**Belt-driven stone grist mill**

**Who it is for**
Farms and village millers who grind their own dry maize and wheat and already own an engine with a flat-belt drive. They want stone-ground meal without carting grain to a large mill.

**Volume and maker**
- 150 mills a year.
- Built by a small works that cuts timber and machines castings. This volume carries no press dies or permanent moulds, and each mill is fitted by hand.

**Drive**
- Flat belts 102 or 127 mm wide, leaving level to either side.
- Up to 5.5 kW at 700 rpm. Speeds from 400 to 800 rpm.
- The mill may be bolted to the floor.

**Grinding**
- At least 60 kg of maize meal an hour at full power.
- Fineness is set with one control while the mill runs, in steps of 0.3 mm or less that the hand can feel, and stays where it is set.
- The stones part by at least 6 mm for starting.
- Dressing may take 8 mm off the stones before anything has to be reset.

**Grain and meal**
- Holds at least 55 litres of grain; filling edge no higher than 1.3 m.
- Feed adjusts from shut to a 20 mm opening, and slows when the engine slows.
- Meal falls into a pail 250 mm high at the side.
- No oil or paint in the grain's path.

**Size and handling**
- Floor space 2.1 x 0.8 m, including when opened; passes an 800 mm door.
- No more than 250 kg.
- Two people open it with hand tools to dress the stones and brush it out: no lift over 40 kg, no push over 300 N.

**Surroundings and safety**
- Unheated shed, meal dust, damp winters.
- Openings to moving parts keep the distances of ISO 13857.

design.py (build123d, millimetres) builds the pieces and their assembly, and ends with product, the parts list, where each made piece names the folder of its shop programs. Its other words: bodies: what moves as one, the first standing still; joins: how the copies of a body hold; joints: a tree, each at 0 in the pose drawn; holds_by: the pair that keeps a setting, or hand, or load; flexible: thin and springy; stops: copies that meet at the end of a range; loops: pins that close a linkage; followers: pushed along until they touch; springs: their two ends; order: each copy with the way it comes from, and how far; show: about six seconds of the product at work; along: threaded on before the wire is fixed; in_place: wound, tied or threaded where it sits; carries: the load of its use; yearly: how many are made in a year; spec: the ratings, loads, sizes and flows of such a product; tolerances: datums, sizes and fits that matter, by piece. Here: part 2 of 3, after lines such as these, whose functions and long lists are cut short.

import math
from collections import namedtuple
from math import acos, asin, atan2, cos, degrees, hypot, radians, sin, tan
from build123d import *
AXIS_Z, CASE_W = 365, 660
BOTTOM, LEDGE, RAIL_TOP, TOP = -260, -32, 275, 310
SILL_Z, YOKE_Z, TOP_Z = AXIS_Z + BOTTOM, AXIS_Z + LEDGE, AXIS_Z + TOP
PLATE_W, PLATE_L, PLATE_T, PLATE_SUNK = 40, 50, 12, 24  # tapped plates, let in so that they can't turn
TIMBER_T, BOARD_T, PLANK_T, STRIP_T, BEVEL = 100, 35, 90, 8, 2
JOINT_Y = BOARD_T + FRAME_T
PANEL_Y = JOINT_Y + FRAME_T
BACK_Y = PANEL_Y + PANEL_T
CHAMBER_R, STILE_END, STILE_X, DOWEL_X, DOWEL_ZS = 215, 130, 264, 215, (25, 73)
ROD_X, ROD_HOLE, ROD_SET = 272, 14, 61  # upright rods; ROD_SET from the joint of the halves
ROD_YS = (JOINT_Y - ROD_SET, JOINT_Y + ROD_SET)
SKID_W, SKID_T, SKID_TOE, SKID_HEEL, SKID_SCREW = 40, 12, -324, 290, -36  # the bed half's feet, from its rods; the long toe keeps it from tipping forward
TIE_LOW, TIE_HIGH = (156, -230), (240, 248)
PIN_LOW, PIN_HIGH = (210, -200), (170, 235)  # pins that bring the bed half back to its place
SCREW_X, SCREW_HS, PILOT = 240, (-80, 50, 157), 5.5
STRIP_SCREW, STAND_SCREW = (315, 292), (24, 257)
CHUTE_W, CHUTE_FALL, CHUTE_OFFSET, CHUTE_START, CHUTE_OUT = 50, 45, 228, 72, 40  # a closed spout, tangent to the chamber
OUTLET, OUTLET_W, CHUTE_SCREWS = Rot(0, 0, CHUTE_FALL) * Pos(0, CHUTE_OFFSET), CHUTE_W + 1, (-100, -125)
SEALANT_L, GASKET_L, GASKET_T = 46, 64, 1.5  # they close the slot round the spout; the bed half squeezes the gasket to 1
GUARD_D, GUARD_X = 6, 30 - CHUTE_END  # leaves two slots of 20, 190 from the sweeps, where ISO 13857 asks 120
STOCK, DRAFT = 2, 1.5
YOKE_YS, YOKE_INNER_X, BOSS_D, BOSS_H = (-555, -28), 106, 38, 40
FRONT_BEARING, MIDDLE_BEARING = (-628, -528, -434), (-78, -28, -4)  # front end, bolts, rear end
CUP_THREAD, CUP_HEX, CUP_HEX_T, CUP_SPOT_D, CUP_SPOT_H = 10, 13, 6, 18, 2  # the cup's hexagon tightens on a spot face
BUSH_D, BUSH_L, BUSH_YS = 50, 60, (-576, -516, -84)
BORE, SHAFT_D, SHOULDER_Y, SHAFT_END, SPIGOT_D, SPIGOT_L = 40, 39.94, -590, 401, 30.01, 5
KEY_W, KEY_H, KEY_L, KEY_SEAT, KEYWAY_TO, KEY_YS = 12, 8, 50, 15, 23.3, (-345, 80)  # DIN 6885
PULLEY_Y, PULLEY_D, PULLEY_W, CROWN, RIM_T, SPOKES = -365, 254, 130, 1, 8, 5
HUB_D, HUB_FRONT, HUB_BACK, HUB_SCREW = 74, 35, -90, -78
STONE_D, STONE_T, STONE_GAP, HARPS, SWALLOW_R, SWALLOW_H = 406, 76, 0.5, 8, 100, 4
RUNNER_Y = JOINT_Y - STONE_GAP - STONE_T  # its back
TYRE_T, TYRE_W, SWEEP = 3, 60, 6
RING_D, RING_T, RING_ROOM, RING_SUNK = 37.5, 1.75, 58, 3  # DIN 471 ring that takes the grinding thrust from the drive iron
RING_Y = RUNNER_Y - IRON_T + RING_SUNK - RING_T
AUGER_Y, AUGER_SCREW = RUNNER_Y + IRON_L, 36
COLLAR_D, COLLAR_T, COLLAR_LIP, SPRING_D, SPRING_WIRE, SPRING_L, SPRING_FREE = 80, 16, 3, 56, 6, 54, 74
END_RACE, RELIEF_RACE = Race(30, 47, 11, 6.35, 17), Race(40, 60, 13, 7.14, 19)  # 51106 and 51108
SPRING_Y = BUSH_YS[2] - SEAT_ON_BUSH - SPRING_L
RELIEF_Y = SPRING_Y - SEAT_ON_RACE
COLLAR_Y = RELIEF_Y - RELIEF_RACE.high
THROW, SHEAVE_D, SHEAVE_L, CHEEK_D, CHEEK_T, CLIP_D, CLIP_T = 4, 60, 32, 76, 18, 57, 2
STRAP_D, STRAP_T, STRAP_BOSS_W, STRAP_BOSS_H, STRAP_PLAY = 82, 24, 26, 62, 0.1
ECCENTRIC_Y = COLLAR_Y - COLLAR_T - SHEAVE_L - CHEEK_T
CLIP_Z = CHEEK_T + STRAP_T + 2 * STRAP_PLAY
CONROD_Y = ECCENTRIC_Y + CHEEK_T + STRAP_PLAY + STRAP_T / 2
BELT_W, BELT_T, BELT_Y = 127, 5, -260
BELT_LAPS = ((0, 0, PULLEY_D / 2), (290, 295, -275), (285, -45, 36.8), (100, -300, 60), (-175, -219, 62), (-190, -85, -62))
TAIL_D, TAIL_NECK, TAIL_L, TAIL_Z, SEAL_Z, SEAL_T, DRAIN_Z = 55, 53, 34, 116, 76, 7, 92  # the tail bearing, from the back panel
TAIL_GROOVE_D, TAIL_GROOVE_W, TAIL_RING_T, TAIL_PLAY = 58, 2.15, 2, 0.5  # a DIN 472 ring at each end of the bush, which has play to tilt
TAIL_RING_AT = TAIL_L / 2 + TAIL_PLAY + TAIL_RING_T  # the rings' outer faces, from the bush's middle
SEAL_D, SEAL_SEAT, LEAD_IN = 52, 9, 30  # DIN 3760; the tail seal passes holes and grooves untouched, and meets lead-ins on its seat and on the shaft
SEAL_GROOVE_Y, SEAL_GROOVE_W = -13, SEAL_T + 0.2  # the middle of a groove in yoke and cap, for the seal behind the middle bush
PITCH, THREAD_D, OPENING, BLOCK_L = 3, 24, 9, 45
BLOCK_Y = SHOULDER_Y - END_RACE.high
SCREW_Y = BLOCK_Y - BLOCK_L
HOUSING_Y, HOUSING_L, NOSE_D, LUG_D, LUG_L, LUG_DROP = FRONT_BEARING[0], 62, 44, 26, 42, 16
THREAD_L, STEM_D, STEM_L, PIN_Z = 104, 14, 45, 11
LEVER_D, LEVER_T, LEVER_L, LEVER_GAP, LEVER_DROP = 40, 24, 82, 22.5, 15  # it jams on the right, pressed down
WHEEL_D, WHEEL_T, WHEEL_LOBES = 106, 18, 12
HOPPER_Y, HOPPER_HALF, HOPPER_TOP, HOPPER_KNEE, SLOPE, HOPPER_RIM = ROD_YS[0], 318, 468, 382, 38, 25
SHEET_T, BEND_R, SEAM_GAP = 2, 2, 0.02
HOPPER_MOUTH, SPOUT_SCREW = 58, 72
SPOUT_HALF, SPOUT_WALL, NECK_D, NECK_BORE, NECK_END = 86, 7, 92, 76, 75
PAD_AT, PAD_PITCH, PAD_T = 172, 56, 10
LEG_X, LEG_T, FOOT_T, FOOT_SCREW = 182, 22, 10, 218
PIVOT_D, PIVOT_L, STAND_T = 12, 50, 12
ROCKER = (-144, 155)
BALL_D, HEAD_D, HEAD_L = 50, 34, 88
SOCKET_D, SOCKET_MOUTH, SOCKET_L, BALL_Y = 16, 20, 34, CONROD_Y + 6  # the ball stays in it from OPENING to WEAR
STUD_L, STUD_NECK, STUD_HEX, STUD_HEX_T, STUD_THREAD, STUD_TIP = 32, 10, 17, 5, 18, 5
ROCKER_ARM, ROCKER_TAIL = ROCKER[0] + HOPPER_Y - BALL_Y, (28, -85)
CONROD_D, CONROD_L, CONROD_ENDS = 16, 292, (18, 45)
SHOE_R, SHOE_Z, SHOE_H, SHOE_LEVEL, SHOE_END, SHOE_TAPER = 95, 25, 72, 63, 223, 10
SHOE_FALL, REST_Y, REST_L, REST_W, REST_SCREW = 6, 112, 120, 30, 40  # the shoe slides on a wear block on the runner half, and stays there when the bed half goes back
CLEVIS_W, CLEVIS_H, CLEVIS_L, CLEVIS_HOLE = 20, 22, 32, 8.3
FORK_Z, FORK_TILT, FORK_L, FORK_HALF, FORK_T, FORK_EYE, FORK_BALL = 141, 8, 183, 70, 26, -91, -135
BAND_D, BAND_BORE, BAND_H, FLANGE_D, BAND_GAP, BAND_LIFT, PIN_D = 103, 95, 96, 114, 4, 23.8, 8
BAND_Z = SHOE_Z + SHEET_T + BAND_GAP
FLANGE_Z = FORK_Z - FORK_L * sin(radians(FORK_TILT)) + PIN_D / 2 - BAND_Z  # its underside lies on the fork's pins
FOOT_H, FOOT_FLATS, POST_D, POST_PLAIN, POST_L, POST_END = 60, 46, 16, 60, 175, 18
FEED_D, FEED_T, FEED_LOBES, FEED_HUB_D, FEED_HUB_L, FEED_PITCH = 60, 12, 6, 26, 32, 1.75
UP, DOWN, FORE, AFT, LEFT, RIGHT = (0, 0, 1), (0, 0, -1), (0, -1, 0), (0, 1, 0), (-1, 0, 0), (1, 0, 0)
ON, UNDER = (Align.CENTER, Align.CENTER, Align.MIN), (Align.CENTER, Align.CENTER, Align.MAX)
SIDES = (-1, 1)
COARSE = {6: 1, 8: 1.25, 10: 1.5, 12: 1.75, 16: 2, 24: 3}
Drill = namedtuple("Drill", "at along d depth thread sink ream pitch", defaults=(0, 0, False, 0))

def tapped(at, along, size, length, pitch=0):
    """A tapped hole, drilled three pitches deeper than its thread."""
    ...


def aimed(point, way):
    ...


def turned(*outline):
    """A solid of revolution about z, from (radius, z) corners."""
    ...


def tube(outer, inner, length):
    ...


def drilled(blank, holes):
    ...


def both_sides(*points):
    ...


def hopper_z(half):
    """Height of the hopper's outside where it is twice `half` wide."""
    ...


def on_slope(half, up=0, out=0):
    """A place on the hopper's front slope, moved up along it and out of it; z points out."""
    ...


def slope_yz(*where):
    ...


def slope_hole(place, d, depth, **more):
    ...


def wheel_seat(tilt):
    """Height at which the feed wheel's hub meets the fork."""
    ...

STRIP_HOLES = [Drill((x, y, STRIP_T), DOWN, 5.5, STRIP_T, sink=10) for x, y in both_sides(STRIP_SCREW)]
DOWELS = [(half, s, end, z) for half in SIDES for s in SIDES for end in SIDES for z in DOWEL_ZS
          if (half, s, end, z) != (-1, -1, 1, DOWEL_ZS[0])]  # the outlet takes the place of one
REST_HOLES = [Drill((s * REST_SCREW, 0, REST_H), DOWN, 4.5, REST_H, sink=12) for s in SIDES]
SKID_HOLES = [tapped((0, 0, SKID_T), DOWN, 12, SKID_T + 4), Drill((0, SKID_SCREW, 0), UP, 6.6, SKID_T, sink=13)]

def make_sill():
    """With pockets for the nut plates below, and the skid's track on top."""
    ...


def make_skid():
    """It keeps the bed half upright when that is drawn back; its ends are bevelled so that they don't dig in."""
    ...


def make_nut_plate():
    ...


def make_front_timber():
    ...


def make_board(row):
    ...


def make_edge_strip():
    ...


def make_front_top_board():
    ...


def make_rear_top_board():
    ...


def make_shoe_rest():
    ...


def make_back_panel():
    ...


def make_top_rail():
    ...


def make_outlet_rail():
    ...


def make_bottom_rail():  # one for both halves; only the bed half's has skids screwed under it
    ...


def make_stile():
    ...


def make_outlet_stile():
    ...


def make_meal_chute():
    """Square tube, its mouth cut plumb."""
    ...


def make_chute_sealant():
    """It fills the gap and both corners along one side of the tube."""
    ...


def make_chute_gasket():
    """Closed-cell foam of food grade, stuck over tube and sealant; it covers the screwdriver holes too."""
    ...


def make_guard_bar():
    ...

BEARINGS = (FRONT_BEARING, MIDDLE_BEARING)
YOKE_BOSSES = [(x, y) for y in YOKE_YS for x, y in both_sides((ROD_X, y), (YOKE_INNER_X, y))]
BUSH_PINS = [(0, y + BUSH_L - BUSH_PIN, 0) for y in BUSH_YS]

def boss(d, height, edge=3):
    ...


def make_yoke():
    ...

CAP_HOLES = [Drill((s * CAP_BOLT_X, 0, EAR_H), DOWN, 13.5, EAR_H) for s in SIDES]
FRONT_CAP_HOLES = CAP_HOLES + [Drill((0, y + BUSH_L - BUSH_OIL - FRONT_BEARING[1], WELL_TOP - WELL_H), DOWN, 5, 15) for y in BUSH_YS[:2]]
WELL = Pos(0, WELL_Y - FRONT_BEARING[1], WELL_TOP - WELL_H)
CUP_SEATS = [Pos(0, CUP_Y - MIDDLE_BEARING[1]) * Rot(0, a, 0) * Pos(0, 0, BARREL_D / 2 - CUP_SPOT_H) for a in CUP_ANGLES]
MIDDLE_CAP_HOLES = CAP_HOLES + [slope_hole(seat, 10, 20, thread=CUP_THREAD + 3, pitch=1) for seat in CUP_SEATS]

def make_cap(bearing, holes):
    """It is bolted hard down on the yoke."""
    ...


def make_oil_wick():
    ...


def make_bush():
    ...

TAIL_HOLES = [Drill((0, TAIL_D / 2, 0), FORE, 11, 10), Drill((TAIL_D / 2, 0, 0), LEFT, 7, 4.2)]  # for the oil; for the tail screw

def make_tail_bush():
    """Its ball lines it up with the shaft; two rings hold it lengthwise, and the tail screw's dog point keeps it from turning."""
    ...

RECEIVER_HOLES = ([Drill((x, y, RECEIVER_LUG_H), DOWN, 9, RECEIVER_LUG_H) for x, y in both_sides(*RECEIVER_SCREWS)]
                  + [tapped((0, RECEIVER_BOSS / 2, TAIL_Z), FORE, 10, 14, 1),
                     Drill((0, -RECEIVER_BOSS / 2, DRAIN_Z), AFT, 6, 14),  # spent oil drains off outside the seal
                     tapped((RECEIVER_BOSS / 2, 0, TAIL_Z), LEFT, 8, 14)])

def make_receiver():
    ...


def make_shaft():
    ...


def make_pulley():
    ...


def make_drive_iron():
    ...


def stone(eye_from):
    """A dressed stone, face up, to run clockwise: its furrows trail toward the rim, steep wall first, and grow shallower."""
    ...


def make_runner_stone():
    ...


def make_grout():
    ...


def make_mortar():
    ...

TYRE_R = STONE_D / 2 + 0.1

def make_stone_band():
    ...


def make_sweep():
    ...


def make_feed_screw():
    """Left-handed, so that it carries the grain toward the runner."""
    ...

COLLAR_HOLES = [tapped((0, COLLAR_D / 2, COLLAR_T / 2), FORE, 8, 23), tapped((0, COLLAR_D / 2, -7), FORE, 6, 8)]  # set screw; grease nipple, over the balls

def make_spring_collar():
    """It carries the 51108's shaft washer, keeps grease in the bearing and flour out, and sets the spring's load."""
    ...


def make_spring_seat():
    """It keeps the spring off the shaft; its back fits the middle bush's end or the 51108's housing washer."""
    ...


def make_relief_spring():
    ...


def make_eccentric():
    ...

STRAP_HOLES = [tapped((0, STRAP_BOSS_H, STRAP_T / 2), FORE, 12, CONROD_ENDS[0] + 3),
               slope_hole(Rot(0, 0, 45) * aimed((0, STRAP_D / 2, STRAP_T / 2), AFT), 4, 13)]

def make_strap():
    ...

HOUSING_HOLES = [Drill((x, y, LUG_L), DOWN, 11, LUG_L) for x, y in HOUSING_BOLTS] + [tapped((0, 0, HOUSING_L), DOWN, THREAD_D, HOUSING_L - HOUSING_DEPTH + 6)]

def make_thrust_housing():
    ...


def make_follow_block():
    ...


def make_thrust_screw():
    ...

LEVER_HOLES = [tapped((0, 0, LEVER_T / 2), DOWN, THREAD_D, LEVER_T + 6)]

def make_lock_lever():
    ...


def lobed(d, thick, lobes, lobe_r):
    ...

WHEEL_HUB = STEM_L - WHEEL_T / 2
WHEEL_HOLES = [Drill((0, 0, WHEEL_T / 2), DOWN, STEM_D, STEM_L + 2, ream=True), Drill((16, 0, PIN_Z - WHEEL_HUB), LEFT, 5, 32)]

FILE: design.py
def handwheel_casting():
    face = WHEEL_T / 2
    with BuildPart() as wheel:
        add(lobed(WHEEL_D, WHEEL_T, WHEEL_LOBES, 9))
        add(turned((21, face), (24, face - 5), (35, face - 5), (41, face)), mode=Mode.SUBTRACT)  # the dish
        add(boss(32, WHEEL_HUB, 2), rotation=(180, 0, 0))
        fillet([e for e in wheel.edges().filter_by(GeomType.CIRCLE) if e.is_closed and abs(e.center().Z) < face + 0.1], 3)
    return wheel.part


def make_handwheel():
    return drilled(handwheel_casting(), WHEEL_HOLES)


# ---- Hopper ----

PAD_SEATS = [on_slope(PAD_AT, s * PAD_PITCH / 2) for s in SIDES]

PAD_HOLES = [slope_hole(seat * Pos(0, 0, PAD_T), 6.6, PAD_T + STOCK) for seat in PAD_SEATS]
SPOUT_SEAT = on_slope(SPOUT_SCREW)
KNEE_Z = HOPPER_KNEE + (BEND_R + SHEET_T) * tan(radians(90 - SLOPE) / 2)  # where the knee's bend begins
WALL_H = HOPPER_TOP - BEND_R - SHEET_T - KNEE_Z
BEND_Y = HOPPER_HALF - SHEET_T - BEND_R  # the axes of both bends
SLOPE_L = (BEND_Y + (BEND_R + SHEET_T) * sin(radians(SLOPE)) - HOPPER_MOUTH) / cos(radians(SLOPE))
WALL_HALF, KNEE_HALF, RIM_HALF = (BEND_Y + BEND_R * k - SEAM_GAP for k in (1, sin(radians(SLOPE)), 0))
MOUTH_HALF = KNEE_HALF - SLOPE_L * cos(radians(SLOPE))


def make_hopper_panel(seats):
    """One side, with its inward rim; four are welded corner to corner."""
    with BuildPart() as panel:
        with Locations((0, SHEET_T / 2 - HOPPER_HALF, KNEE_Z)):
            Box(2 * WALL_HALF, SHEET_T, WALL_H, align=ON)
        for z, half, way, angle in ((KNEE_Z, KNEE_HALF, RIGHT, 90 - SLOPE), (KNEE_Z + WALL_H, RIM_HALF, LEFT, 90)):
            with BuildSketch(Plane.XY.offset(z)):
                with Locations((0, SHEET_T / 2 - HOPPER_HALF)):
                    Rectangle(2 * half, SHEET_T)
            revolve(axis=Axis((0, -BEND_Y, z), way), revolution_arc=angle)
        with BuildSketch(Plane(on_slope(HOPPER_MOUTH))):
            Polygon((-MOUTH_HALF, 0), (MOUTH_HALF, 0), (KNEE_HALF, SLOPE_L), (-KNEE_HALF, SLOPE_L), align=None)
        with BuildSketch(Plane.XY.offset(HOPPER_TOP)):
            Polygon((-RIM_HALF, -BEND_Y), (RIM_HALF, -BEND_Y), (RIM_HALF - HOPPER_RIM, HOPPER_RIM - BEND_Y), (HOPPER_RIM - RIM_HALF, HOPPER_RIM - BEND_Y), align=None)
        extrude(amount=-SHEET_T)
        with Locations(seats):
            Cylinder(3.5, 4 * SHEET_T, mode=Mode.SUBTRACT)
    return panel.part


SPOUT_TOP = hopper_z(SPOUT_HALF)
SPOUT_HOLES = [slope_hole(Rot(0, 0, a) * SPOUT_SEAT * Rot(180, 0, 0), 6, SPOUT_WALL + 4, thread=SPOUT_WALL + 2, pitch=1) for a in range(0, 360, 90)]


def funnel(*rows):
    with BuildPart() as body:
        for half, z in rows:
            with BuildSketch(Plane.XY.offset(z)):
                Rectangle(2 * half, 2 * half)
        loft(ruled=True)
    return body.part


def spout_room(past):
    """The way through the spout; past: how far it runs on below the neck."""
    with BuildPart() as room:
        add(funnel((20, hopper_z(20)), (SPOUT_HALF, SPOUT_TOP)))
        add(turned((0, NECK_END - past), (NECK_BORE / 2 - 1, NECK_END - past), (NECK_BORE / 2 + 1.5, SPOUT_TOP), (0, SPOUT_TOP)))
    return room.part


def spout_casting():
    rim, drop = SPOUT_HALF + SPOUT_WALL, SPOUT_WALL / cos(radians(SLOPE))
    with BuildPart() as spout:
        add(funnel((25, hopper_z(25) - drop), (rim, hopper_z(rim) - drop), (rim + 0.2, SPOUT_TOP)))
        add(turned((0, NECK_END), (NECK_D / 2 - 2, NECK_END), (NECK_D / 2, SPOUT_TOP), (0, SPOUT_TOP)))
        fillet(spout.edges(Select.NEW).filter_by_position(Axis.Z, NECK_END + 1, SPOUT_TOP - 1), 4)
        add(spout_room(10), mode=Mode.SUBTRACT)
    return spout.part


def make_hopper_spout():
    return drilled(spout_casting(), SPOUT_HOLES)


def drafted(corners, width, radius=3, taper=DRAFT):
    """A side view (y, z), drawn out both ways from the parting at x = 0."""
    with BuildPart() as body:
        with BuildSketch(Plane.YZ) as outline:
            with BuildLine():
                Polyline(*corners, close=True)
            make_face()
            fillet(outline.vertices(), radius)
        extrude(amount=width / 2, dir=RIGHT, taper=taper)
        mirror(about=Plane.YZ)
    return body.part


def off_hopper():
    """The room of the hopper, which the pads are milled back from."""
    return on_slope(PAD_AT) * Box(100, 200, 20, align=UNDER, mode=Mode.PRIVATE)


LEG_HOLES = [*(slope_hole(seat * Rot(180, 0, 0), 6, PAD_T + 5, thread=PAD_T + 2, pitch=1) for seat in PAD_SEATS),
             Drill((LEG_T / 2, -LEG_X, FORK_Z), LEFT, PIVOT_D + 0.03, LEG_T + 2, ream=True),
             Drill((0, -FOOT_SCREW, FOOT_T), DOWN, 9, FOOT_T)]


def leg_casting():
    inner = [(-158, 2), (-171, 70), (-174, 108), (18 - LEG_X, FORK_Z), (-172, 176), (-166, 225), slope_yz(PAD_AT, -9, 4)]
    outer = [slope_yz(PAD_AT, 9, 4), (-181, 225), (-188, 176), (-18 - LEG_X, FORK_Z), (-190, 108), (-188, 70), (-180, 2)]
    with BuildPart() as leg:
        add(drafted([(-152, -STOCK), (-152, FOOT_T), (-240, FOOT_T), (-240, -STOCK)], 46, 2))
        with BuildSketch(Plane.XY.offset(-STOCK)):
            with Locations((0, -196)):
                Ellipse(22, 46)
        extrude(amount=FOOT_T + STOCK, mode=Mode.INTERSECT)
        add(drafted(inner + outer, LEG_T, 4, 14))
        fillet(leg.edges(Select.NEW), 2)
        add(drafted([slope_yz(PAD_AT, up, out) for up, out in ((-41, -STOCK), (41, -STOCK), (41, PAD_T), (-41, PAD_T))], 28, 2))
    return leg.part


def make_hopper_leg():
    with BuildPart() as leg:
        add(leg_casting())
        split(bisect_by=Plane.XY)
        add(off_hopper(), mode=Mode.SUBTRACT)
    return drilled(leg.part, LEG_HOLES)


STAND_SEATS = [(s * STAND_SCREW[0], -HOPPER_Y - STAND_T, STAND_SCREW[1] - TOP) for s in SIDES]
STAND_HOLES = (PAD_HOLES + [Drill((PIVOT_L / 2, *ROCKER), LEFT, PIVOT_D + 0.03, PIVOT_L + 2, ream=True)]
               + [Drill(seat, AFT, 9, STAND_T) for seat in STAND_SEATS])
SPOT_D, STAND_STOCK = 24, 3


def stand_window():
    with BuildPart() as window:
        with BuildSketch(Plane.XZ.offset(HOPPER_Y)) as outline:
            Polygon((-12, 10), (12, 10), (28, 38), (13, 95), (13, 186), (-13, 186), (-13, 95), (-28, 38), align=None)
            fillet(outline.vertices(), 10)
        extrude(amount=120)
    return window.part


def stand_casting():
    face, (y, z) = -HOPPER_Y, ROCKER
    side = [(face + STAND_STOCK, -82), (face + STAND_STOCK, -8), (y + 12, 40), (y + 12, z), slope_yz(PAD_AT, -84, 8), slope_yz(PAD_AT, -84, -STAND_STOCK),
            slope_yz(PAD_AT, 54, -STAND_STOCK), slope_yz(PAD_AT, 54, PAD_T), slope_yz(PAD_AT, -52, PAD_T), (y - 13, z + 12), (y - 13, 28),
            (face - STAND_T - STOCK, -32), (face - STAND_T - STOCK, -82)]
    with BuildPart() as stand:
        add(drafted(side, 100, 4))
        with BuildSketch(Plane.XZ):
            with Locations((0, -44)):
                Circle(46)
            with Locations((0, hopper_z(PAD_AT) - 5)):
                Ellipse(35, 41)
            edge = [(22, -20), (39, 28), (39, 46), (PIVOT_L / 2, 100), (PIVOT_L / 2, 245)]
            Polygon(*edge, *[(-x, z) for x, z in edge[::-1]], align=None)
        extrude(amount=HOPPER_HALF, mode=Mode.INTERSECT)
        add(stand_window(), mode=Mode.SUBTRACT)
    return stand.part


def make_rocker_stand():
    with BuildPart() as stand:
        add(stand_casting())
        split(bisect_by=Plane.XZ.offset(HOPPER_Y))
        add(off_hopper(), mode=Mode.SUBTRACT)
        with Locations([aimed(seat, FORE) for seat in STAND_SEATS]):
            Cylinder(SPOT_D / 2, 2 * STOCK, align=ON, mode=Mode.SUBTRACT)
    return drilled(stand.part, STAND_HOLES)


# ---- Shaker ----

ROCKER_W, TAIL_W = 24, 14

ROCKER_HOLES = [Drill((ROCKER_W / 2, 0, 0), LEFT, PIVOT_D + 0.03, ROCKER_W + 2, ream=True),
                Drill((TAIL_W / 2, *ROCKER_TAIL), LEFT, 8.03, TAIL_W + 2, ream=True),
                tapped((0, STUD_L - ROCKER_ARM, 0), AFT, 10, 23)]


def rocker_casting():
    (y, z), nose = ROCKER_TAIL, STUD_L - ROCKER_ARM
    with BuildPart() as rocker:
        add(drafted([(nose, -11), (nose, 11), (0, 13), (0, -13)], 20, 2))
        add(drafted([(-11, -4), (11, 4), (y + 7, z + 2), (y - 7, z - 2)], TAIL_W - 2))
        for centre, d, width in (((0, 0), 34, ROCKER_W), (ROCKER_TAIL, 22, TAIL_W)):
            with Locations([aimed((0, *centre), way) for way in (LEFT, RIGHT)]):
                add(boss(d, width / 2, 1.5))
    return rocker.part


def make_rocker():
    return drilled(rocker_casting(), ROCKER_HOLES)


def stud(d, plain, ends):
    """A round rod with an M12 thread at each end; z = 0 at its lower shoulder."""
    low, high = -ends[0], plain + ends[1]
    return [(0, low), (4.8, low), (6, low + 1.2), (6, -4), (4.7, -4), (4.7, 0), (d / 2, 0), (d / 2, plain),
            (4.7, plain), (4.7, plain + 4), (6, plain + 4), (6, high - 1.2), (4.8, high), (0, high)]


CONROD_OUTLINE = stud(CONROD_D, CONROD_L, CONROD_ENDS)
POST_OUTLINE = stud(POST_D, POST_PLAIN, (POST_END, POST_L - POST_PLAIN))
HEAD_NECK = (HEAD_D / 2, -(BALL_D ** 2 - HEAD_D ** 2) ** 0.5 / 2)
HEAD_OUTLINE = [HEAD_NECK, (HEAD_D / 2, 18 - HEAD_L), (24, 9 - HEAD_L), (24, -HEAD_L), (0, -HEAD_L)]

HEAD_HOLES = [tapped((0, 0, -HEAD_L), UP, 12, 28), Drill((0, SOCKET_MOUTH, 0), FORE, SOCKET_D + 0.03, SOCKET_L, ream=True)]
STUD_R = SOCKET_D / 2 - 0.02
STUD_SHANK = [(4, -STUD_THREAD), (5, 1 - STUD_THREAD), (5, -3), (4, -3), (4, 0)]  # M10, with its relief


def make_connecting_rod():
    return turned(*CONROD_OUTLINE)


def make_rod_head():
    with BuildPart() as head:
        Sphere(BALL_D / 2)
        add(turned((0, HEAD_NECK[1]), *HEAD_OUTLINE))
        with Locations((0, SOCKET_MOUTH, 0)):
            Box(BALL_D, BALL_D, BALL_D, align=(Align.CENTER, Align.MIN, Align.CENTER), mode=Mode.SUBTRACT)
    return drilled(head.part, HEAD_HOLES)


def make_ball_stud():
    with BuildPart() as ball:
        with BuildSketch():
            RegularPolygon(STUD_HEX / 2, 6, major_radius=False)
        extrude(amount=STUD_HEX_T)
        add(turned((0, -STUD_THREAD), *STUD_SHANK, (STUD_NECK / 2, 0), (STUD_NECK / 2, STUD_L), (0, STUD_L)))
        with Locations((0, 0, STUD_L)):
            Sphere(STUD_R)
        split(bisect_by=Plane.XY.offset(STUD_L + STUD_TIP), keep=Keep.BOTTOM)
    return ball.part


def shoe_plan(r):
    """The shoe from above: round at the hopper, narrowing to its open end."""
    x, y = r * cos(radians(SHOE_TAPER)), r * sin(radians(SHOE_TAPER))
    straight = (SHOE_END - SHOE_R * sin(radians(SHOE_TAPER))) / cos(radians(SHOE_TAPER))
    tip = (x - straight * sin(radians(SHOE_TAPER)), y + straight * cos(radians(SHOE_TAPER)))
    with BuildSketch() as plan:
        with BuildLine():
            ThreePointArc((-x, y), (0, -r), (x, y))
            Polyline((x, y), tip, (-tip[0], tip[1]), (-x, y))
        make_face()
    return plan.sketch


def shoe_layer(low, high, radius=0):
    """What lies between two heights over the shoe's floor, which is level under the band and then falls."""
    far = 2 * SHOE_END
    drop, lean = (far - SHOE_LEVEL) * tan(radians(SHOE_FALL)), tan(radians(SHOE_FALL / 2))
    lines = [[(-far, z), (SHOE_LEVEL + z * lean, z), (far + z * lean, z - drop)] for z in (low, high)]
    with BuildPart() as layer:
        with BuildSketch(Plane.YZ) as side:
            Polygon(*lines[0], *lines[1][::-1], align=None)
            for z in (low, high) if radius else ():
                fillet(side.vertices().sort_by_distance((*lines[z == high][1], 0))[0], radius + z)
        extrude(amount=2 * SHOE_R, both=True)
    return layer.part


def make_shoe_floor():
    with BuildPart() as floor:
        add(shoe_layer(0, SHEET_T, BEND_R))
        extrude(shoe_plan(SHOE_R), amount=SHOE_H, both=True, mode=Mode.INTERSECT)
    return floor.part


def make_shoe_wall():
    with BuildPart() as wall:
        with BuildSketch():
            add(shoe_plan(SHOE_R))
            add(shoe_plan(SHOE_R - SHEET_T), mode=Mode.SUBTRACT)
            with Locations((0, SHOE_END)):
                Rectangle(2 * SHOE_R, 2, mode=Mode.SUBTRACT)
        extrude(amount=2 * SHOE_H, both=True)
        add(shoe_layer(SHEET_T + 0.03, SHOE_H), mode=Mode.INTERSECT)
    return wall.part


def channel(width, sides, thick, length):
    """A folded channel along z: its web lies on y = 0, between x = 0 and width."""
    with BuildPart() as piece:
        with BuildSketch() as section:
            Polygon((0, sides[0]), (0, 0), (width, 0), (width, sides[1]), (width - thick, sides[1]),
                    (width - thick, thick), (thick, thick), (thick, sides[0]), align=None)
            fillet(section.vertices().group_by(Axis.Y)[1], thick)
            fillet(section.vertices().group_by(Axis.Y)[0], 2 * thick)
        extrude(amount=length)
    return piece.part


SHOE_PIN = (ROCKER[0] + ROCKER_TAIL[0], ROCKER[1] + ROCKER_TAIL[1])
CLEVIS_EYE = -SHOE_R - SHOE_PIN[0]


def make_shoe_clevis():
    blank = channel(CLEVIS_W, (CLEVIS_L, CLEVIS_L), SHEET_T, CLEVIS_H)
    return drilled(blank, [Drill((0, CLEVIS_EYE, CLEVIS_H / 2), RIGHT, CLEVIS_HOLE, CLEVIS_W)])


# ---- Feed control ----

PRONG_END = 12
FORK_HOLES = ([Drill((0, PIVOT_L / 2, 0), FORE, PIVOT_D + 0.03, PIVOT_L + 2, ream=True), Drill((FORK_EYE, 0, FORK_T / 2), DOWN, 22, FORK_T)]
              + [Drill((FORK_L, s * (FORK_HALF + PRONG_END), 0), (0, -s, 0), PIN_D, 2 * PRONG_END + 2) for s in SIDES])


def fork_casting():
    root = PIVOT_L / 2 + STOCK
    with BuildPart() as prong:
        with BuildLine():
            path = FilletPolyline((12, 19.5), (34, 19.5), (100, FORK_HALF), (FORK_L, FORK_HALF), radius=40)
        with BuildSketch(Plane(path @ 0, x_dir=AFT, z_dir=RIGHT)):
            Ellipse(6, 10)
        sweep()
        with Locations((FORK_L, FORK_HALF)):
            Sphere(PRONG_END)
    with BuildPart() as fork:
        with BuildSketch() as plan:
            edge = [(-62, 13), (-30, root), (22, root), (22, LEG_T / 2 + 1.2), (-25, LEG_T / 2 + 1.2)]
            Polygon(*edge[::-1], *[(x, -y) for x, y in edge], align=None)
            fillet(plan.vertices(), 5)
        extrude(amount=FORK_T / 2, taper=2)
        fillet(fork.edges().group_by(Axis.Z)[-1], 4)
        with Locations((FORK_EYE, 0)):
            add(boss(44, FORK_T / 2))
        mirror(about=Plane.XY)
        with Locations(aimed((-50, 0, 0), LEFT)):
            Cone(12.5, 9, -50 - FORK_BALL, align=ON)
        fillet(fork.edges(Select.NEW), 3)
        with Locations((FORK_BALL, 0)):
            Sphere(16)
        fillet(fork.edges(Select.NEW), 4)
        add([prong.part, mirror(prong.part, Plane.XZ, mode=Mode.PRIVATE)])
    return fork.part


FORK_FLAT = 50


def make_feed_fork():
    with BuildPart() as fork:
        add(fork_casting())
        with Locations([aimed((-10, s * PIVOT_L / 2, 0), (0, s, 0)) for s in SIDES]):
            Box(FORK_FLAT + 20, FORK_FLAT + 20, 2 * STOCK, align=ON, mode=Mode.SUBTRACT)
    return drilled(fork.part, FORK_HOLES)


def make_cut_off_band():
    with BuildPart() as band:
        add(tube(BAND_D, BAND_BORE, BAND_H))
        with Locations((0, 0, FLANGE_Z)):
            add(tube(FLANGE_D, BAND_BORE, BAND_H - FLANGE_Z))
    return band.part


FOOT_OUTLINE = [(0, 0), (26, 0), (26, 9), (23, 12), (16, 14), (11, FOOT_H), (0, FOOT_H)]
FOOT_HOLES = [tapped((0, 0, 0), UP, 12, 24), tapped((0, 0, FOOT_H), DOWN, 12, 24)]
FEED_HOLES = [tapped((0, 0, FEED_T / 2), DOWN, 12, FEED_T / 2 + FEED_HUB_L + 4),
              tapped((0, FEED_HUB_D / 2 + 1, -FEED_HUB_L / 2), FORE, 6, 11)]  # for the drag screw


def make_post_foot():
    with BuildPart() as foot:
        add(turned(*FOOT_OUTLINE))
        with BuildSketch():
            RegularPolygon(FOOT_FLATS / 2, 6, major_radius=False)
        extrude(amount=FOOT_H, mode=Mode.INTERSECT)
    return drilled(foot.part, FOOT_HOLES)


def make_feed_post():
    return turned(*POST_OUTLINE)


def feed_wheel_casting():
    with BuildPart() as wheel:
        add(lobed(FEED_D, FEED_T, FEED_LOBES, 9))
        Cone(FEED_HUB_D / 2, FEED_HUB_D / 2 + 1.5, FEED_HUB_L, align=UNDER)
        fillet(wheel.faces().filter_by(Plane.XY).sort_by(Axis.Z)[1].inner_wires()[0].edges(), 3)
    return wheel.part


def make_feed_wheel():
    return drilled(feed_wheel_casting(), FEED_HOLES)


# ---- Bought parts ----

def shank(d, length, point=0.6):
    return turned((0, 0), (d / 2, 0), (d / 2, point - length), (d / 2 - point, -length), (0, -length))


def prism(sides, flats, height, bore=0):
    with BuildPart() as head:
        with BuildSketch():
            RegularPolygon(flats / 2, sides, major_radius=False)
            if bore:
                Circle(bore / 2, mode=Mode.SUBTRACT)
        extrude(amount=height)
        r = 0.48 * flats
        add(turned((0, 0), (2 * r, 0), (2 * r, height - 0.3 * r), (r, height), (0, height)), mode=Mode.INTERSECT)
    return head.part


def make_bolt(d, length, flats, head):
    return shank(d, length) + prism(6, flats, head)


def make_lock_nut(d, flats, body, height):
    return prism(6, flats, body, d) + tube(0.9 * flats, d, height)


def make_coach_screw(d, length, flats):
    return turned((0, 0), (d / 2, 0), (d / 2, d - length), (0.5, -length), (0, -length)) + prism(4, flats, 0.7 * d)


def make_countersunk(d, length, head, point):
    tip = [(d / 2, point - length), (max(d / 2 - point, 0.3), -length)]
    return turned((0, 0), (head / 2, 0), (d / 2, (d - head) / 2), *tip, (0, -length)) - Box(d / 5, 0.7 * head, d / 2)


def make_pan_screw(d, length, head, high, point):
    return shank(d, length, point) + turned((0, 0), (head / 2, 0), (head / 2, high / 2), (0.3 * head, high), (0, high))


def make_set_screw(d, length):
    return shank(d, length) - Pos(0, 0, -d / 3) * prism(6, d / 2, d)


def make_tail_screw():  # ISO 4028 M8 x 12, from the tip of its dog point
    return turned((0, 0), (2.75, 0), (2.75, 4), (4, 4), (4, 12), (0, 12)) - Pos(0, 0, 8) * prism(6, 4, 8)


def make_drag_screw():
    return turned((0, 0), (1.5, 0), (1.5, 1.6), (3, 1.6), (3, 8), (0, 8)) - Pos(0, 0, 4.5) * prism(6, 3, 6)


def make_shoulder_screw(d, length, head, high, thread, reach):
    return turned((0, high), (head / 2, high), (head / 2, 0), (d / 2, 0), (d / 2, -length), (thread / 2, -length),
                  (thread / 2, -length - reach), (0, -length - reach)) - Pos(0, 0, high / 2) * prism(6, d / 2, high)


def make_pin(d, length, bevel):
    return turned((0, 0), (d / 2 - bevel, 0), (d / 2, bevel), (d / 2, length - bevel), (d / 2 - bevel, length), (0, length))


def make_key():
    with BuildPart() as key:
        with BuildSketch(Plane.YZ):
            SlotOverall(KEY_L, KEY_W, rotation=90)
        extrude(amount=KEY_H)
    return key.part


def make_circlip(groove, thick, wide, gap):
    with BuildPart() as ring:
        with BuildSketch():
            with Locations((0, wide / 4)):
                Circle(groove / 2 + wide)
            Circle(groove / 2, mode=Mode.SUBTRACT)
            Rectangle(gap, groove, align=(Align.CENTER, Align.MAX), mode=Mode.SUBTRACT)
        extrude(amount=thick)
    return ring.part


def make_tail_ring():
    r = TAIL_GROOVE_D / 2
    with BuildPart() as ring:
        with BuildSketch():
            Circle(r)
            with Locations((0, -1)):
                Circle(r - 4, mode=Mode.SUBTRACT)
            with Locations((0, 4.4 - r)):  # the lugs, with their gap and plier holes
                SlotOverall(18, 4.8)
                Rectangle(7, r, mode=Mode.SUBTRACT)
                with GridLocations(12.5, 0, 2, 1):
                    Circle(1.25, mode=Mode.SUBTRACT)
        extrude(amount=TAIL_RING_T)
    return ring.part


def race_washer(race, bore):
    with BuildPart() as washer:
        add(tube(race.outer, bore, 0.34 * race.high))
        fillet(washer.edges().filter_by(GeomType.CIRCLE).group_by(Axis.Z)[0], 0.6)
        with Locations((0, 0, race.high / 2 + 0.02 * race.ball - 0.02)):
            Torus((race.bore + race.outer) / 4, 0.52 * race.ball, mode=Mode.SUBTRACT)
    return washer.part


def make_housing_race(race):
    return race_washer(race, race.bore + 2)


def make_shaft_race(race):
    return Location((0, 0, race.high), (180, 0, 0)) * race_washer(race, race.bore)


def make_race_balls(race):
    pitch = (race.bore + race.outer) / 2
    with BuildPart() as balls:
        with Locations((0, 0, -1.1)):
            add(tube(pitch + race.ball + 1, pitch - race.ball - 1, 2.2))
        with PolarLocations(pitch / 2, race.count):
            Sphere(race.ball / 2)
    return Pos(0, 0, race.high / 2) * balls.part


def make_shaft_seal():  # DIN 3760, its main lip toward the bearing; dust lip and spring left out
    r, lip = SEAL_D / 2 + 0.1, BORE / 2 - 0.2
    return turned((r, 0), (r, SEAL_T), (lip + 1, SEAL_T), (lip + 1, 3), (lip, 1.5), (lip + 1, 0.5), (lip + 3, 0.5), (lip + 3, 5), (r - 2, 5), (r - 2, 0))


def make_oil_cup():  # its bowl and lid are left solid
    with BuildPart() as cup:
        add(turned((0, -CUP_THREAD), (5, -CUP_THREAD), (5, 36), (8, 36), (8, 44), (20, 48), (20, 70), (22, 70), (22, 80), (16, 84), (0, 85)))
        add(prism(6, CUP_HEX, CUP_HEX_T))
        Cylinder(2, 60, mode=Mode.SUBTRACT)
    return cup.part


GREASE_NIPPLE_D = 6  # thread, major diameter
GREASE_NIPPLE_DEEP = 5.5  # length of the thread
GREASE_NIPPLE_AF = 7  # hexagon, across flats
GREASE_NIPPLE_BODY = 3  # height of the hexagon
GREASE_NIPPLE_ANGLE = 0  # the head's lean from the thread's axis
GREASE_NIPPLE_Z = 3  # height at which the head's axis leaves the thread's
GREASE_NIPPLE_OUT = 0  # along the head's axis to its foot
GREASE_NIPPLE_HEAD = 6.5  # diameter of the head's bead, which the coupler grips


def make_grease_nipple_nipple():
    lean = math.radians(GREASE_NIPPLE_ANGLE)
    along = (math.sin(lean), 0, math.cos(lean))
    with BuildPart() as nipple:
        Cylinder(GREASE_NIPPLE_D / 2, GREASE_NIPPLE_DEEP, align=(Align.CENTER, Align.CENTER, Align.MAX))
        chamfer(nipple.edges().group_by(Axis.Z)[0], 0.6)
        with BuildSketch():
            RegularPolygon(GREASE_NIPPLE_AF / 2, 6, major_radius=False, rotation=30)  # a flat faces +x
        extrude(amount=GREASE_NIPPLE_BODY)
        with BuildSketch(Plane(origin=(0, 0, GREASE_NIPPLE_Z), x_dir=(along[2], 0, -along[0]), z_dir=(0, -1, 0))):  # half the head
            f = GREASE_NIPPLE_OUT
            Polygon((0, 0), (3, 0), (3, f), (2.45, f + 1.4), (2.45, f + 2.8), (GREASE_NIPPLE_HEAD / 2, f + 3.8), (GREASE_NIPPLE_HEAD / 2, f + 4.9), (1.6, f + 7.5), (0, f + 7.5), align=None)
        revolve(axis=Axis((0, 0, GREASE_NIPPLE_Z), along))
        with Locations(Plane(origin=(0, 0, GREASE_NIPPLE_Z), x_dir=(along[2], 0, -along[0]), z_dir=along).offset(GREASE_NIPPLE_OUT + 7.5)):
            Cylinder(1, 1, mode=Mode.SUBTRACT)
            with Locations((0, 0, -0.9)):
                Sphere(0.9)  # the ball that closes it
        with Locations((0, 0, -GREASE_NIPPLE_DEEP)):
            Cylinder(1.25, GREASE_NIPPLE_DEEP + GREASE_NIPPLE_Z, align=(Align.CENTER, Align.CENTER, Align.MIN), mode=Mode.SUBTRACT)
    return nipple.part


def belt_side(grow):
    laps = [(Vector(x, y), r + grow) for x, y, r in BELT_LAPS]
    pairs = list(zip(laps, laps[1:] + laps[:1]))
    turns = [atan2((b - a).Y, (b - a).X) + acos((p - q) / (b - a).length) for (a, p), (b, q) in pairs]
    ways = [Vector(cos(t), sin(t)) for t in turns]
    with BuildSketch() as side:
        with BuildLine():
            for ((a, p), (b, q)), way, onward in zip(pairs, ways, ways[1:] + ways[:1]):
                run = Line(a + way * p, b + way * q)
                TangentArc(run @ 1, b + onward * q, tangent=run % 1)
        make_face()
    return side.sketch


def make_belt():
    return extrude(belt_side(BELT_T) - belt_side(0), BELT_W, UP)


# ---- Places ----

def front(y, x=0, h=0):
    """On the shaft's line, z toward the handwheel and y up."""
    return Location((x, y, AXIS_Z + h), (90, 0, 0))


def back(y, x=0, h=0):
    return Location((x, y, AXIS_Z + h), (90, 180, 0))


def rear(y):
    """On the shaft's line, z away from the handwheel, keyways on the same side as front's."""
    return Location((0, y, AXIS_Z), (-90, 0, 0))


def top(x=0, y=0, z=0):
    return Location((x, HOPPER_Y + y, TOP_Z + z))


def entering(hole, sunk=0):
    """The place of a screw that goes into a hole."""
    return aimed(hole.at, -Vector(hole.along)) * Pos(0, 0, -sunk)


if __name__ == "__main__":
    ledge_y, flip = BOARD_T - PLANK_T, Rot(180, 0, 0)
    inside = Pos(0, 0, -SHEET_T) * flip
    ties = [(x, h, y) for (x, h), y in zip(both_sides(TIE_LOW, TIE_HIGH), (ledge_y, ledge_y, 0, 0))]
    uprights = [(s * ROD_X, y) for y in YOKE_YS + ROD_YS for s in SIDES]
    face_screws = both_sides(*[(SCREW_X, h) for h in SCREW_HS])
    face_seats = [front(ledge_y if h < LEDGE else 0, x, h) for x, h in face_screws] + [back(BACK_Y, x, h) for x, h in face_screws]
    legs = [top() * Rot(0, 0, a) for a in (-90, 90)]
    walls = [top() * Rot(0, 0, a) for a in (0, -90, 90, 180)]
    pulley, iron, auger, housing = front(PULLEY_Y), rear(RUNNER_Y), rear(AUGER_Y), front(HOUSING_Y)
    eccentric, rocker = back(ECCENTRIC_Y, 0, -THROW), top(0, *ROCKER)
    fork = top(-LEG_X, 0, FORK_Z) * Rot(0, FORK_TILT, 0)
    caps = [Location((0, b[1], AXIS_Z)) for b in BEARINGS]
    chute, collar = front(JOINT_Y) * OUTLET * Pos(0, 0, OUTLET_W - CHUTE_W / 2), front(COLLAR_Y)
    head, feed_wheel = top(0, CONROD_Y - HOPPER_Y, ROCKER[1]), top(-ROD_X, 0, wheel_seat(FORK_TILT) + FEED_HUB_L)
    pivots = [rocker * aimed((-PIVOT_L / 2, 0, 0), LEFT), fork * aimed((0, -PIVOT_L / 2, 0), FORE)]
    shoe_pin = top(0, *SHOE_PIN) * aimed((-CLEVIS_W / 2, 0, 0), LEFT)
    sill, bottom_rail, stile, nut_plate, spring_seat = make_sill(), make_bottom_rail(), make_stile(), make_nut_plate(), make_spring_seat()
    dowel, case_pin, bush_pin = make_pin(12, 60, 1.5), make_pin(12, 60, 1.2), make_pin(5, 10, 0.5)
    bush, key, leg, sweeper, cup = make_bush(), make_key(), make_hopper_leg(), make_sweep(), make_oil_cup()
    panel = make_hopper_panel([SPOUT_SEAT, *PAD_SEATS])
    square_nut, nut_12, nut_10, nut_6 = prism(4, 19, 10, 12), prism(6, 18, 10.8, 12), make_lock_nut(10, 16, 8.4, 11.4), make_lock_nut(6, 10, 5.2, 7)
    plate_washer, washer_12, washer_8 = tube(44, 13.5, 4), tube(24, 13, 2.5), tube(24, 8.4, 2)
    long_screw, case_screw, short_screw, yoke_screw = (make_coach_screw(*size) for size in ((8, 140, 13), (8, 80, 13), (8, 40, 13), (10, 100, 16)))

    cap_bolt, housing_bolt = make_bolt(12, 45, 18, 7.5), make_bolt(10, 60, 16, 6.4)
    pad_screw, strip_screw, rest_screw = make_pan_screw(6, 20, 12, 4.6, 0.6), make_countersunk(5, 30, 10, 6), make_countersunk(4, 40, 8, 4.8)
    spout_screw, leg_screw, chute_screw = make_pan_screw(6, 8, 12, 4.6, 0.6), make_pan_screw(6, 10, 12, 4.6, 0.6), make_pan_screw(4.2, 16, 8, 3.5, 1.7)
    pivot, fork_pin = make_shoulder_screw(PIVOT_D, PIVOT_L, 18, 8, 10, 16), tube(PIN_D, 5, 28)
    yoke_rod, case_rod, bed_rod, low_tie, high_tie = (shank(12, length) for length in (375, 685, 597, 345, 290))
    skid, skid_screw, sealant, tail_ring, seal = make_skid(), make_countersunk(6, 50, 12, 7.2), make_chute_sealant(), make_tail_ring(), make_shaft_seal()
    skids = [Location((x, y, SILL_Z - SKID_T)) for x, y in uprights[6:]]

    assembly = Compound(children=[
        *[Location((s * ROD_X, 0, 0)) * sill for s in SIDES],  # Sill
        front(YOKE_YS[0] + TIMBER_T / 2) * make_front_timber(),  # Front timber-1
        front(BOARD_T) * make_board(0),  # Lower plank-1
        front(BOARD_T) * make_board(1),  # Upper plank-1

        front(BOARD_T) * make_board(2),  # Shaft board-1
        front(BOARD_T) * make_board(3),  # Middle board-1
        front(BOARD_T) * make_board(4),  # Upper board-1
        front(STRIP_T) * make_edge_strip(),  # Edge strip-1
        Location((0, 0, AXIS_Z + RAIL_TOP)) * make_front_top_board(),  # Front top board-1
        Location((0, 0, AXIS_Z + RAIL_TOP)) * make_rear_top_board(),  # Rear top board-1
        front(BACK_Y) * make_back_panel(),  # Back panel-1
        front(JOINT_Y) * make_outlet_rail(),  # Outlet rail-1
        back(JOINT_Y) * make_top_rail(),  # Top rail-1
        *[side(JOINT_Y) * bottom_rail for side in (front, back)],  # Bottom rail
        front(JOINT_Y) * make_outlet_stile(),  # Outlet stile-1
        *[place * stile for place in (back(BOARD_T), front(PANEL_Y), back(JOINT_Y))],  # Stile
        *[Location((s * DOWEL_X, JOINT_Y + half * z, AXIS_Z + end * STILE_END - 30)) * dowel for half, s, end, z in DOWELS],  # Dowel
        *[front(JOINT_Y + 30, x, h) * case_pin for x, h in both_sides(PIN_LOW, PIN_HIGH)],  # Case pin
        chute * make_meal_chute(),  # Meal chute-1
        *[chute * Pos(x, 0, CHUTE_W / 2) * inside * chute_screw for x in CHUTE_SCREWS],  # Chute screw
        *[chute * Rot(a, 0, 0) * sealant for a in (0, 180)],  # Chute sealant
        chute * Pos(-CHUTE_START, 0, -CHUTE_W / 2 - GASKET_T) * make_chute_gasket(),  # Chute gasket-1
        chute * Pos(GUARD_X, 0, -CHUTE_W / 2) * make_guard_bar(),  # Guard bar-1
        Location((0, 0, YOKE_Z)) * make_yoke(),  # Yoke-1
        caps[0] * make_cap(FRONT_BEARING, FRONT_CAP_HOLES),  # Front cap-1
        caps[0] * WELL * make_oil_wick(),  # Oil wick-1
        caps[1] * make_cap(MIDDLE_BEARING, MIDDLE_CAP_HOLES),  # Middle cap-1
        *[cap * entering(hole) * cap_bolt for cap in caps for hole in CAP_HOLES],  # Cap bolt
        *[caps[1] * seat * cup for seat in CUP_SEATS],  # Oil cup
        back(BACK_Y) * entering(RECEIVER_HOLES[4]) * cup,  # Oil cup-3
        *[front(y + BUSH_L) * bush for y in BUSH_YS],  # Bush
        *[Location((0, 0, YOKE_Z)) * Pos(at) * bush_pin for at in BUSH_PINS],  # Bush pin
        back(BACK_Y) * make_receiver(),  # Receiver-1
        *[place * seal for place in (front(BACK_Y + SEAL_Z + SEAL_T), back(SEAL_GROOVE_Y - SEAL_T / 2))],  # Shaft seal
        back(BACK_Y + TAIL_Z) * make_tail_bush(),  # Tail bush-1
        *[side(BACK_Y + TAIL_Z) * Pos(0, 0, TAIL_RING_AT - TAIL_RING_T) * tail_ring for side in (front, back)],  # Tail ring
        back(BACK_Y + TAIL_Z) * entering(TAIL_HOLES[1], 3.7) * make_tail_screw(),  # Tail screw-1
        rear(SHOULDER_Y) * make_shaft(),  # Shaft-1
        *[rear(y) * Pos(KEY_SEAT, 0, 0) * key for y in KEY_YS],  # Key
        pulley * make_pulley(),  # Pulley-1
        front(BELT_Y) * make_belt(),  # Belt-1
        iron * make_drive_iron(),  # Drive iron-1
        pulley * aimed((0, SHAFT_D / 2 + 12, HUB_SCREW), AFT) * make_set_screw(12, 12),  # Hub screw-1
        rear(RING_Y) * make_circlip(RING_D, RING_T, 3.5, 4.5),  # Runner ring-1
        iron * make_grout(),  # Grout-1
        iron * make_runner_stone(),  # Runner stone-1
        iron * Pos(0, 0, 4) * make_stone_band(),  # Stone band-1
        *[iron * Rot(0, 0, a) * Pos(TYRE_R + TYRE_T, 0) * sweeper for a in (90, 270)],  # Sweep
        front(JOINT_Y + STONE_T) * stone(0),  # Bed stone-1
        rear(JOINT_Y) * make_mortar(),  # Mortar-1
        auger * make_feed_screw(),  # Feed screw-1
        auger * aimed((0, SHAFT_D / 2 + 8, AUGER_SCREW), AFT) * make_set_screw(8, 8),  # Sleeve screw-1
        *[place * spring_seat for place in (rear(SPRING_Y + SPRING_L), front(SPRING_Y))],  # Spring seat
        rear(SPRING_Y) * make_relief_spring(),  # Relief spring-1
        front(RELIEF_Y) * make_housing_race(RELIEF_RACE),  # Relief housing washer-1
        front(RELIEF_Y) * make_race_balls(RELIEF_RACE),  # Relief balls-1
        front(RELIEF_Y) * make_shaft_race(RELIEF_RACE),  # Relief shaft washer-1
        collar * make_spring_collar(),  # Spring collar-1
        collar * aimed((0, SHAFT_D / 2 + 12, COLLAR_T / 2), AFT) * make_set_screw(8, 12),  # Collar screw-1
        collar * entering(COLLAR_HOLES[1]) * make_grease_nipple_nipple(),  # Grease nipple-1
        eccentric * make_eccentric(),  # Eccentric-1
        eccentric * aimed((0, THROW - SHAFT_D / 2 - 20, CHEEK_T / 2), FORE) * make_set_screw(10, 20),  # Eccentric screw-1
        eccentric * Pos(0, 0, CLIP_Z) * make_circlip(CLIP_D, CLIP_T, 4.6, 6.3),  # Circlip-1
        eccentric * Pos(0, 0, CHEEK_T + STRAP_PLAY) * make_strap(),  # Strap-1
        Location((0, CONROD_Y, AXIS_Z - THROW + STRAP_BOSS_H)) * make_connecting_rod(),  # Connecting rod-1
        head * make_rod_head(),  # Rod head-1
        head * Pos(0, 0, -HEAD_L) * flip * nut_12,  # Jam nut-1
        rear(BLOCK_Y) * make_shaft_race(END_RACE),  # Thrust shaft washer-1
        rear(BLOCK_Y) * make_race_balls(END_RACE),  # Thrust balls-1
        rear(BLOCK_Y) * make_housing_race(END_RACE),  # Thrust housing washer-1
        front(BLOCK_Y) * make_follow_block(),  # Follow block-1
        housing * make_thrust_housing(),  # Thrust housing-1
        *[housing * entering(hole) * housing_bolt for hole in HOUSING_HOLES[:2]],  # Housing bolt
        front(SCREW_Y) * make_thrust_screw(),  # Thrust screw-1
        rear(HOUSING_Y - HOUSING_L - LEVER_GAP - LEVER_T / 2) * Rot(0, 0, -LEVER_DROP) * make_lock_lever(),  # Lock lever-1
        front(SCREW_Y - THREAD_L - WHEEL_HUB) * make_handwheel(),  # Handwheel-1
        front(SCREW_Y - THREAD_L - PIN_Z) * aimed((-14, 0, 0), RIGHT) * tube(5, 3, 28),  # Spring pin-1
        *[wall * panel for wall in walls[:3]],  # Hopper panel
        walls[3] * make_hopper_panel([SPOUT_SEAT]),  # Hopper back-1
        top() * make_hopper_spout(),  # Hopper spout-1
        *[wall * SPOUT_SEAT * inside * spout_screw for wall in walls],  # Spout screw
        *[place * leg for place in legs],  # Hopper leg
        top() * make_rocker_stand(),  # Rocker stand-1
        *[top() * entering(hole) * pad_screw for hole in PAD_HOLES],  # Pad screw
        *[top() * seat * inside * nut_6 for seat in PAD_SEATS],  # Pad nut
        *[place * seat * inside * leg_screw for place in legs for seat in PAD_SEATS],  # Leg screw
        rocker * make_rocker(),  # Rocker-1
        rocker * entering(ROCKER_HOLES[2]) * make_ball_stud(),  # Ball stud-1
        *[place * pivot for place in pivots],  # Pivot screw
        *[place * Pos(0, 0, -PIVOT_L) * flip * nut_10 for place in pivots],  # Pivot nut
        Location((0, REST_Y, TOP_Z)) * make_shoe_rest(),  # Shoe rest-1
        *[Location((0, REST_Y, TOP_Z)) * entering(hole, 2) * rest_screw for hole in REST_HOLES],  # Rest screw
        top(z=SHOE_Z) * make_shoe_floor(),  # Shoe floor-1
        top(z=SHOE_Z) * make_shoe_wall(),  # Shoe wall-1
        top(CLEVIS_W / 2, -SHOE_R, SHOE_PIN[1] - CLEVIS_H / 2) * Rot(0, 0, 180) * make_shoe_clevis(),  # Shoe clevis-1
        shoe_pin * make_shoulder_screw(8, CLEVIS_W, 13, 5.5, 6, 11),  # Shoe screw-1
        shoe_pin * Pos(0, 0, -CLEVIS_W) * flip * nut_6,  # Shoe nut-1
        fork * make_feed_fork(),  # Feed fork-1
        *[fork * aimed((FORK_L, s * (BAND_D / 2 + 1.5), 0), (0, s, 0)) * fork_pin for s in SIDES],  # Fork pin
        top(z=BAND_Z) * make_cut_off_band(),  # Cut-off band-1
        top(-ROD_X) * make_post_foot(),  # Post foot-1
        top(-ROD_X, 0, FOOT_H) * make_feed_post(),  # Feed post-1
        feed_wheel * make_feed_wheel(),  # Feed wheel-1
        feed_wheel * aimed((0, 6, -FEED_HUB_L / 2), AFT) * make_drag_screw(),  # Drag screw-1
        *[Location((x, y, YOKE_Z + BOSS_H + 11)) * yoke_rod for x, y in uprights[:4]],  # Yoke rod
        *[Location((x, y, TOP_Z + 16)) * case_rod for x, y in uprights[4:6]],  # Case rod
        *[Location((x, y, TOP_Z + 16)) * bed_rod for x, y in uprights[6:]],  # Bed rod
        *[front(y - 16, x, h) * low_tie for x, h, y in ties[:2]],  # Low tie rod
        *[front(y - 16, x, h) * high_tie for x, h, y in ties[2:]],  # High tie rod
        *[Location((x, y, YOKE_Z + BOSS_H)) * square_nut for x, y in uprights[:4]],  # Square nut
        *[Location((x, y, TOP_Z + 2.5)) * square_nut for x, y in uprights[5:]],  # Square nut
        *[front(y - 4, x, h) * square_nut for x, h, y in ties],  # Square nut
        *[Location((x, y, TOP_Z)) * washer_12 for x, y in uprights[5:]],  # Top washer
        *[Location((x, y, PLATE_SUNK - PLATE_T)) * nut_plate for x, y in uprights[:6]],  # Nut plate
        *[place * skid for place in skids],  # Skid
        *[place * entering(SKID_HOLES[1], 0.5) * skid_screw for place in skids],  # Skid screw
        *[back(BACK_Y, x, h) * plate_washer for x, h, y in ties],  # Plate washer
        *[front(y, x, h) * plate_washer for x, h, y in ties],  # Plate washer
        *[back(BACK_Y + 4, x, h) * nut_12 for x, h, y in ties],  # Rod nut
        *[seat * washer_8 for seat in face_seats],  # Screw washer
        *[seat * Pos(0, 0, 2) * long_screw for seat in face_seats[:2]],  # Plank screw
        *[seat * Pos(0, 0, 2) * case_screw for seat in face_seats[2:]],  # Case screw
        *[top() * aimed(seat, FORE) * short_screw for seat in STAND_SEATS],  # Fitting screw
        *[back(BACK_Y) * entering(hole) * short_screw for hole in RECEIVER_HOLES[:4]],  # Fitting screw

        *[place * entering(LEG_HOLES[3]) * short_screw for place in legs],  # Fitting screw
        *[Location((x, y, YOKE_Z + BOSS_H)) * yoke_screw for x, y in YOKE_BOSSES if abs(x) < ROD_X],  # Yoke screw
        *[front(STRIP_T) * entering(hole) * strip_screw for hole in STRIP_HOLES],  # Strip screw
    ])


def thread(d, start, end, male=True, pitch=0):
    return {"male": male, "d": d, "pitch": pitch or COARSE[d], "from": [0, 0, start], "to": [0, 0, end]}


def taps(holes):
    return [{"male": False, "d": h.d, "pitch": h.pitch, "from": h.at, "to": Vector(h.at) + Vector(h.along) * h.thread} for h in holes if h.thread]

def stud_threads(outline):
    return [thread(12, outline[0][1], outline[3][1]), thread(12, outline[-4][1], outline[-1][1])]


THREADS = {"Thrust screw": [thread(THREAD_D, 0, THREAD_L)], "Thrust housing": taps(HOUSING_HOLES), "Lock lever": taps(LEVER_HOLES),
           "Connecting rod": stud_threads(CONROD_OUTLINE), "Strap": taps(STRAP_HOLES), "Rod head": taps(HEAD_HOLES),
           "Feed post": stud_threads(POST_OUTLINE), "Post foot": taps(FOOT_HOLES), "Feed wheel": taps(FEED_HOLES),
           "Ball stud": [thread(10, -STUD_THREAD, STUD_SHANK[2][1])], "Rocker": taps(ROCKER_HOLES)}


def made(material, finish, *names):
    return {name: {"folder": name.lower().replace(" ", "_").replace("-", "_"), "material": material, "finish": finish, "threads": THREADS.get(name, [])}
            for name in names}


def steel(name, *threads):
    return {"bought": name, "material": "steel", "finish": "blackened steel", "threads": list(threads)}


def coach(d, length):
    return steel(f"square-head coach screw {d} x {length}", thread(d, -0.3 * length, -length, pitch=-0.45 * d))


def copies(name, *numbers):
    return [f"{name}-{n}" for n in numbers]
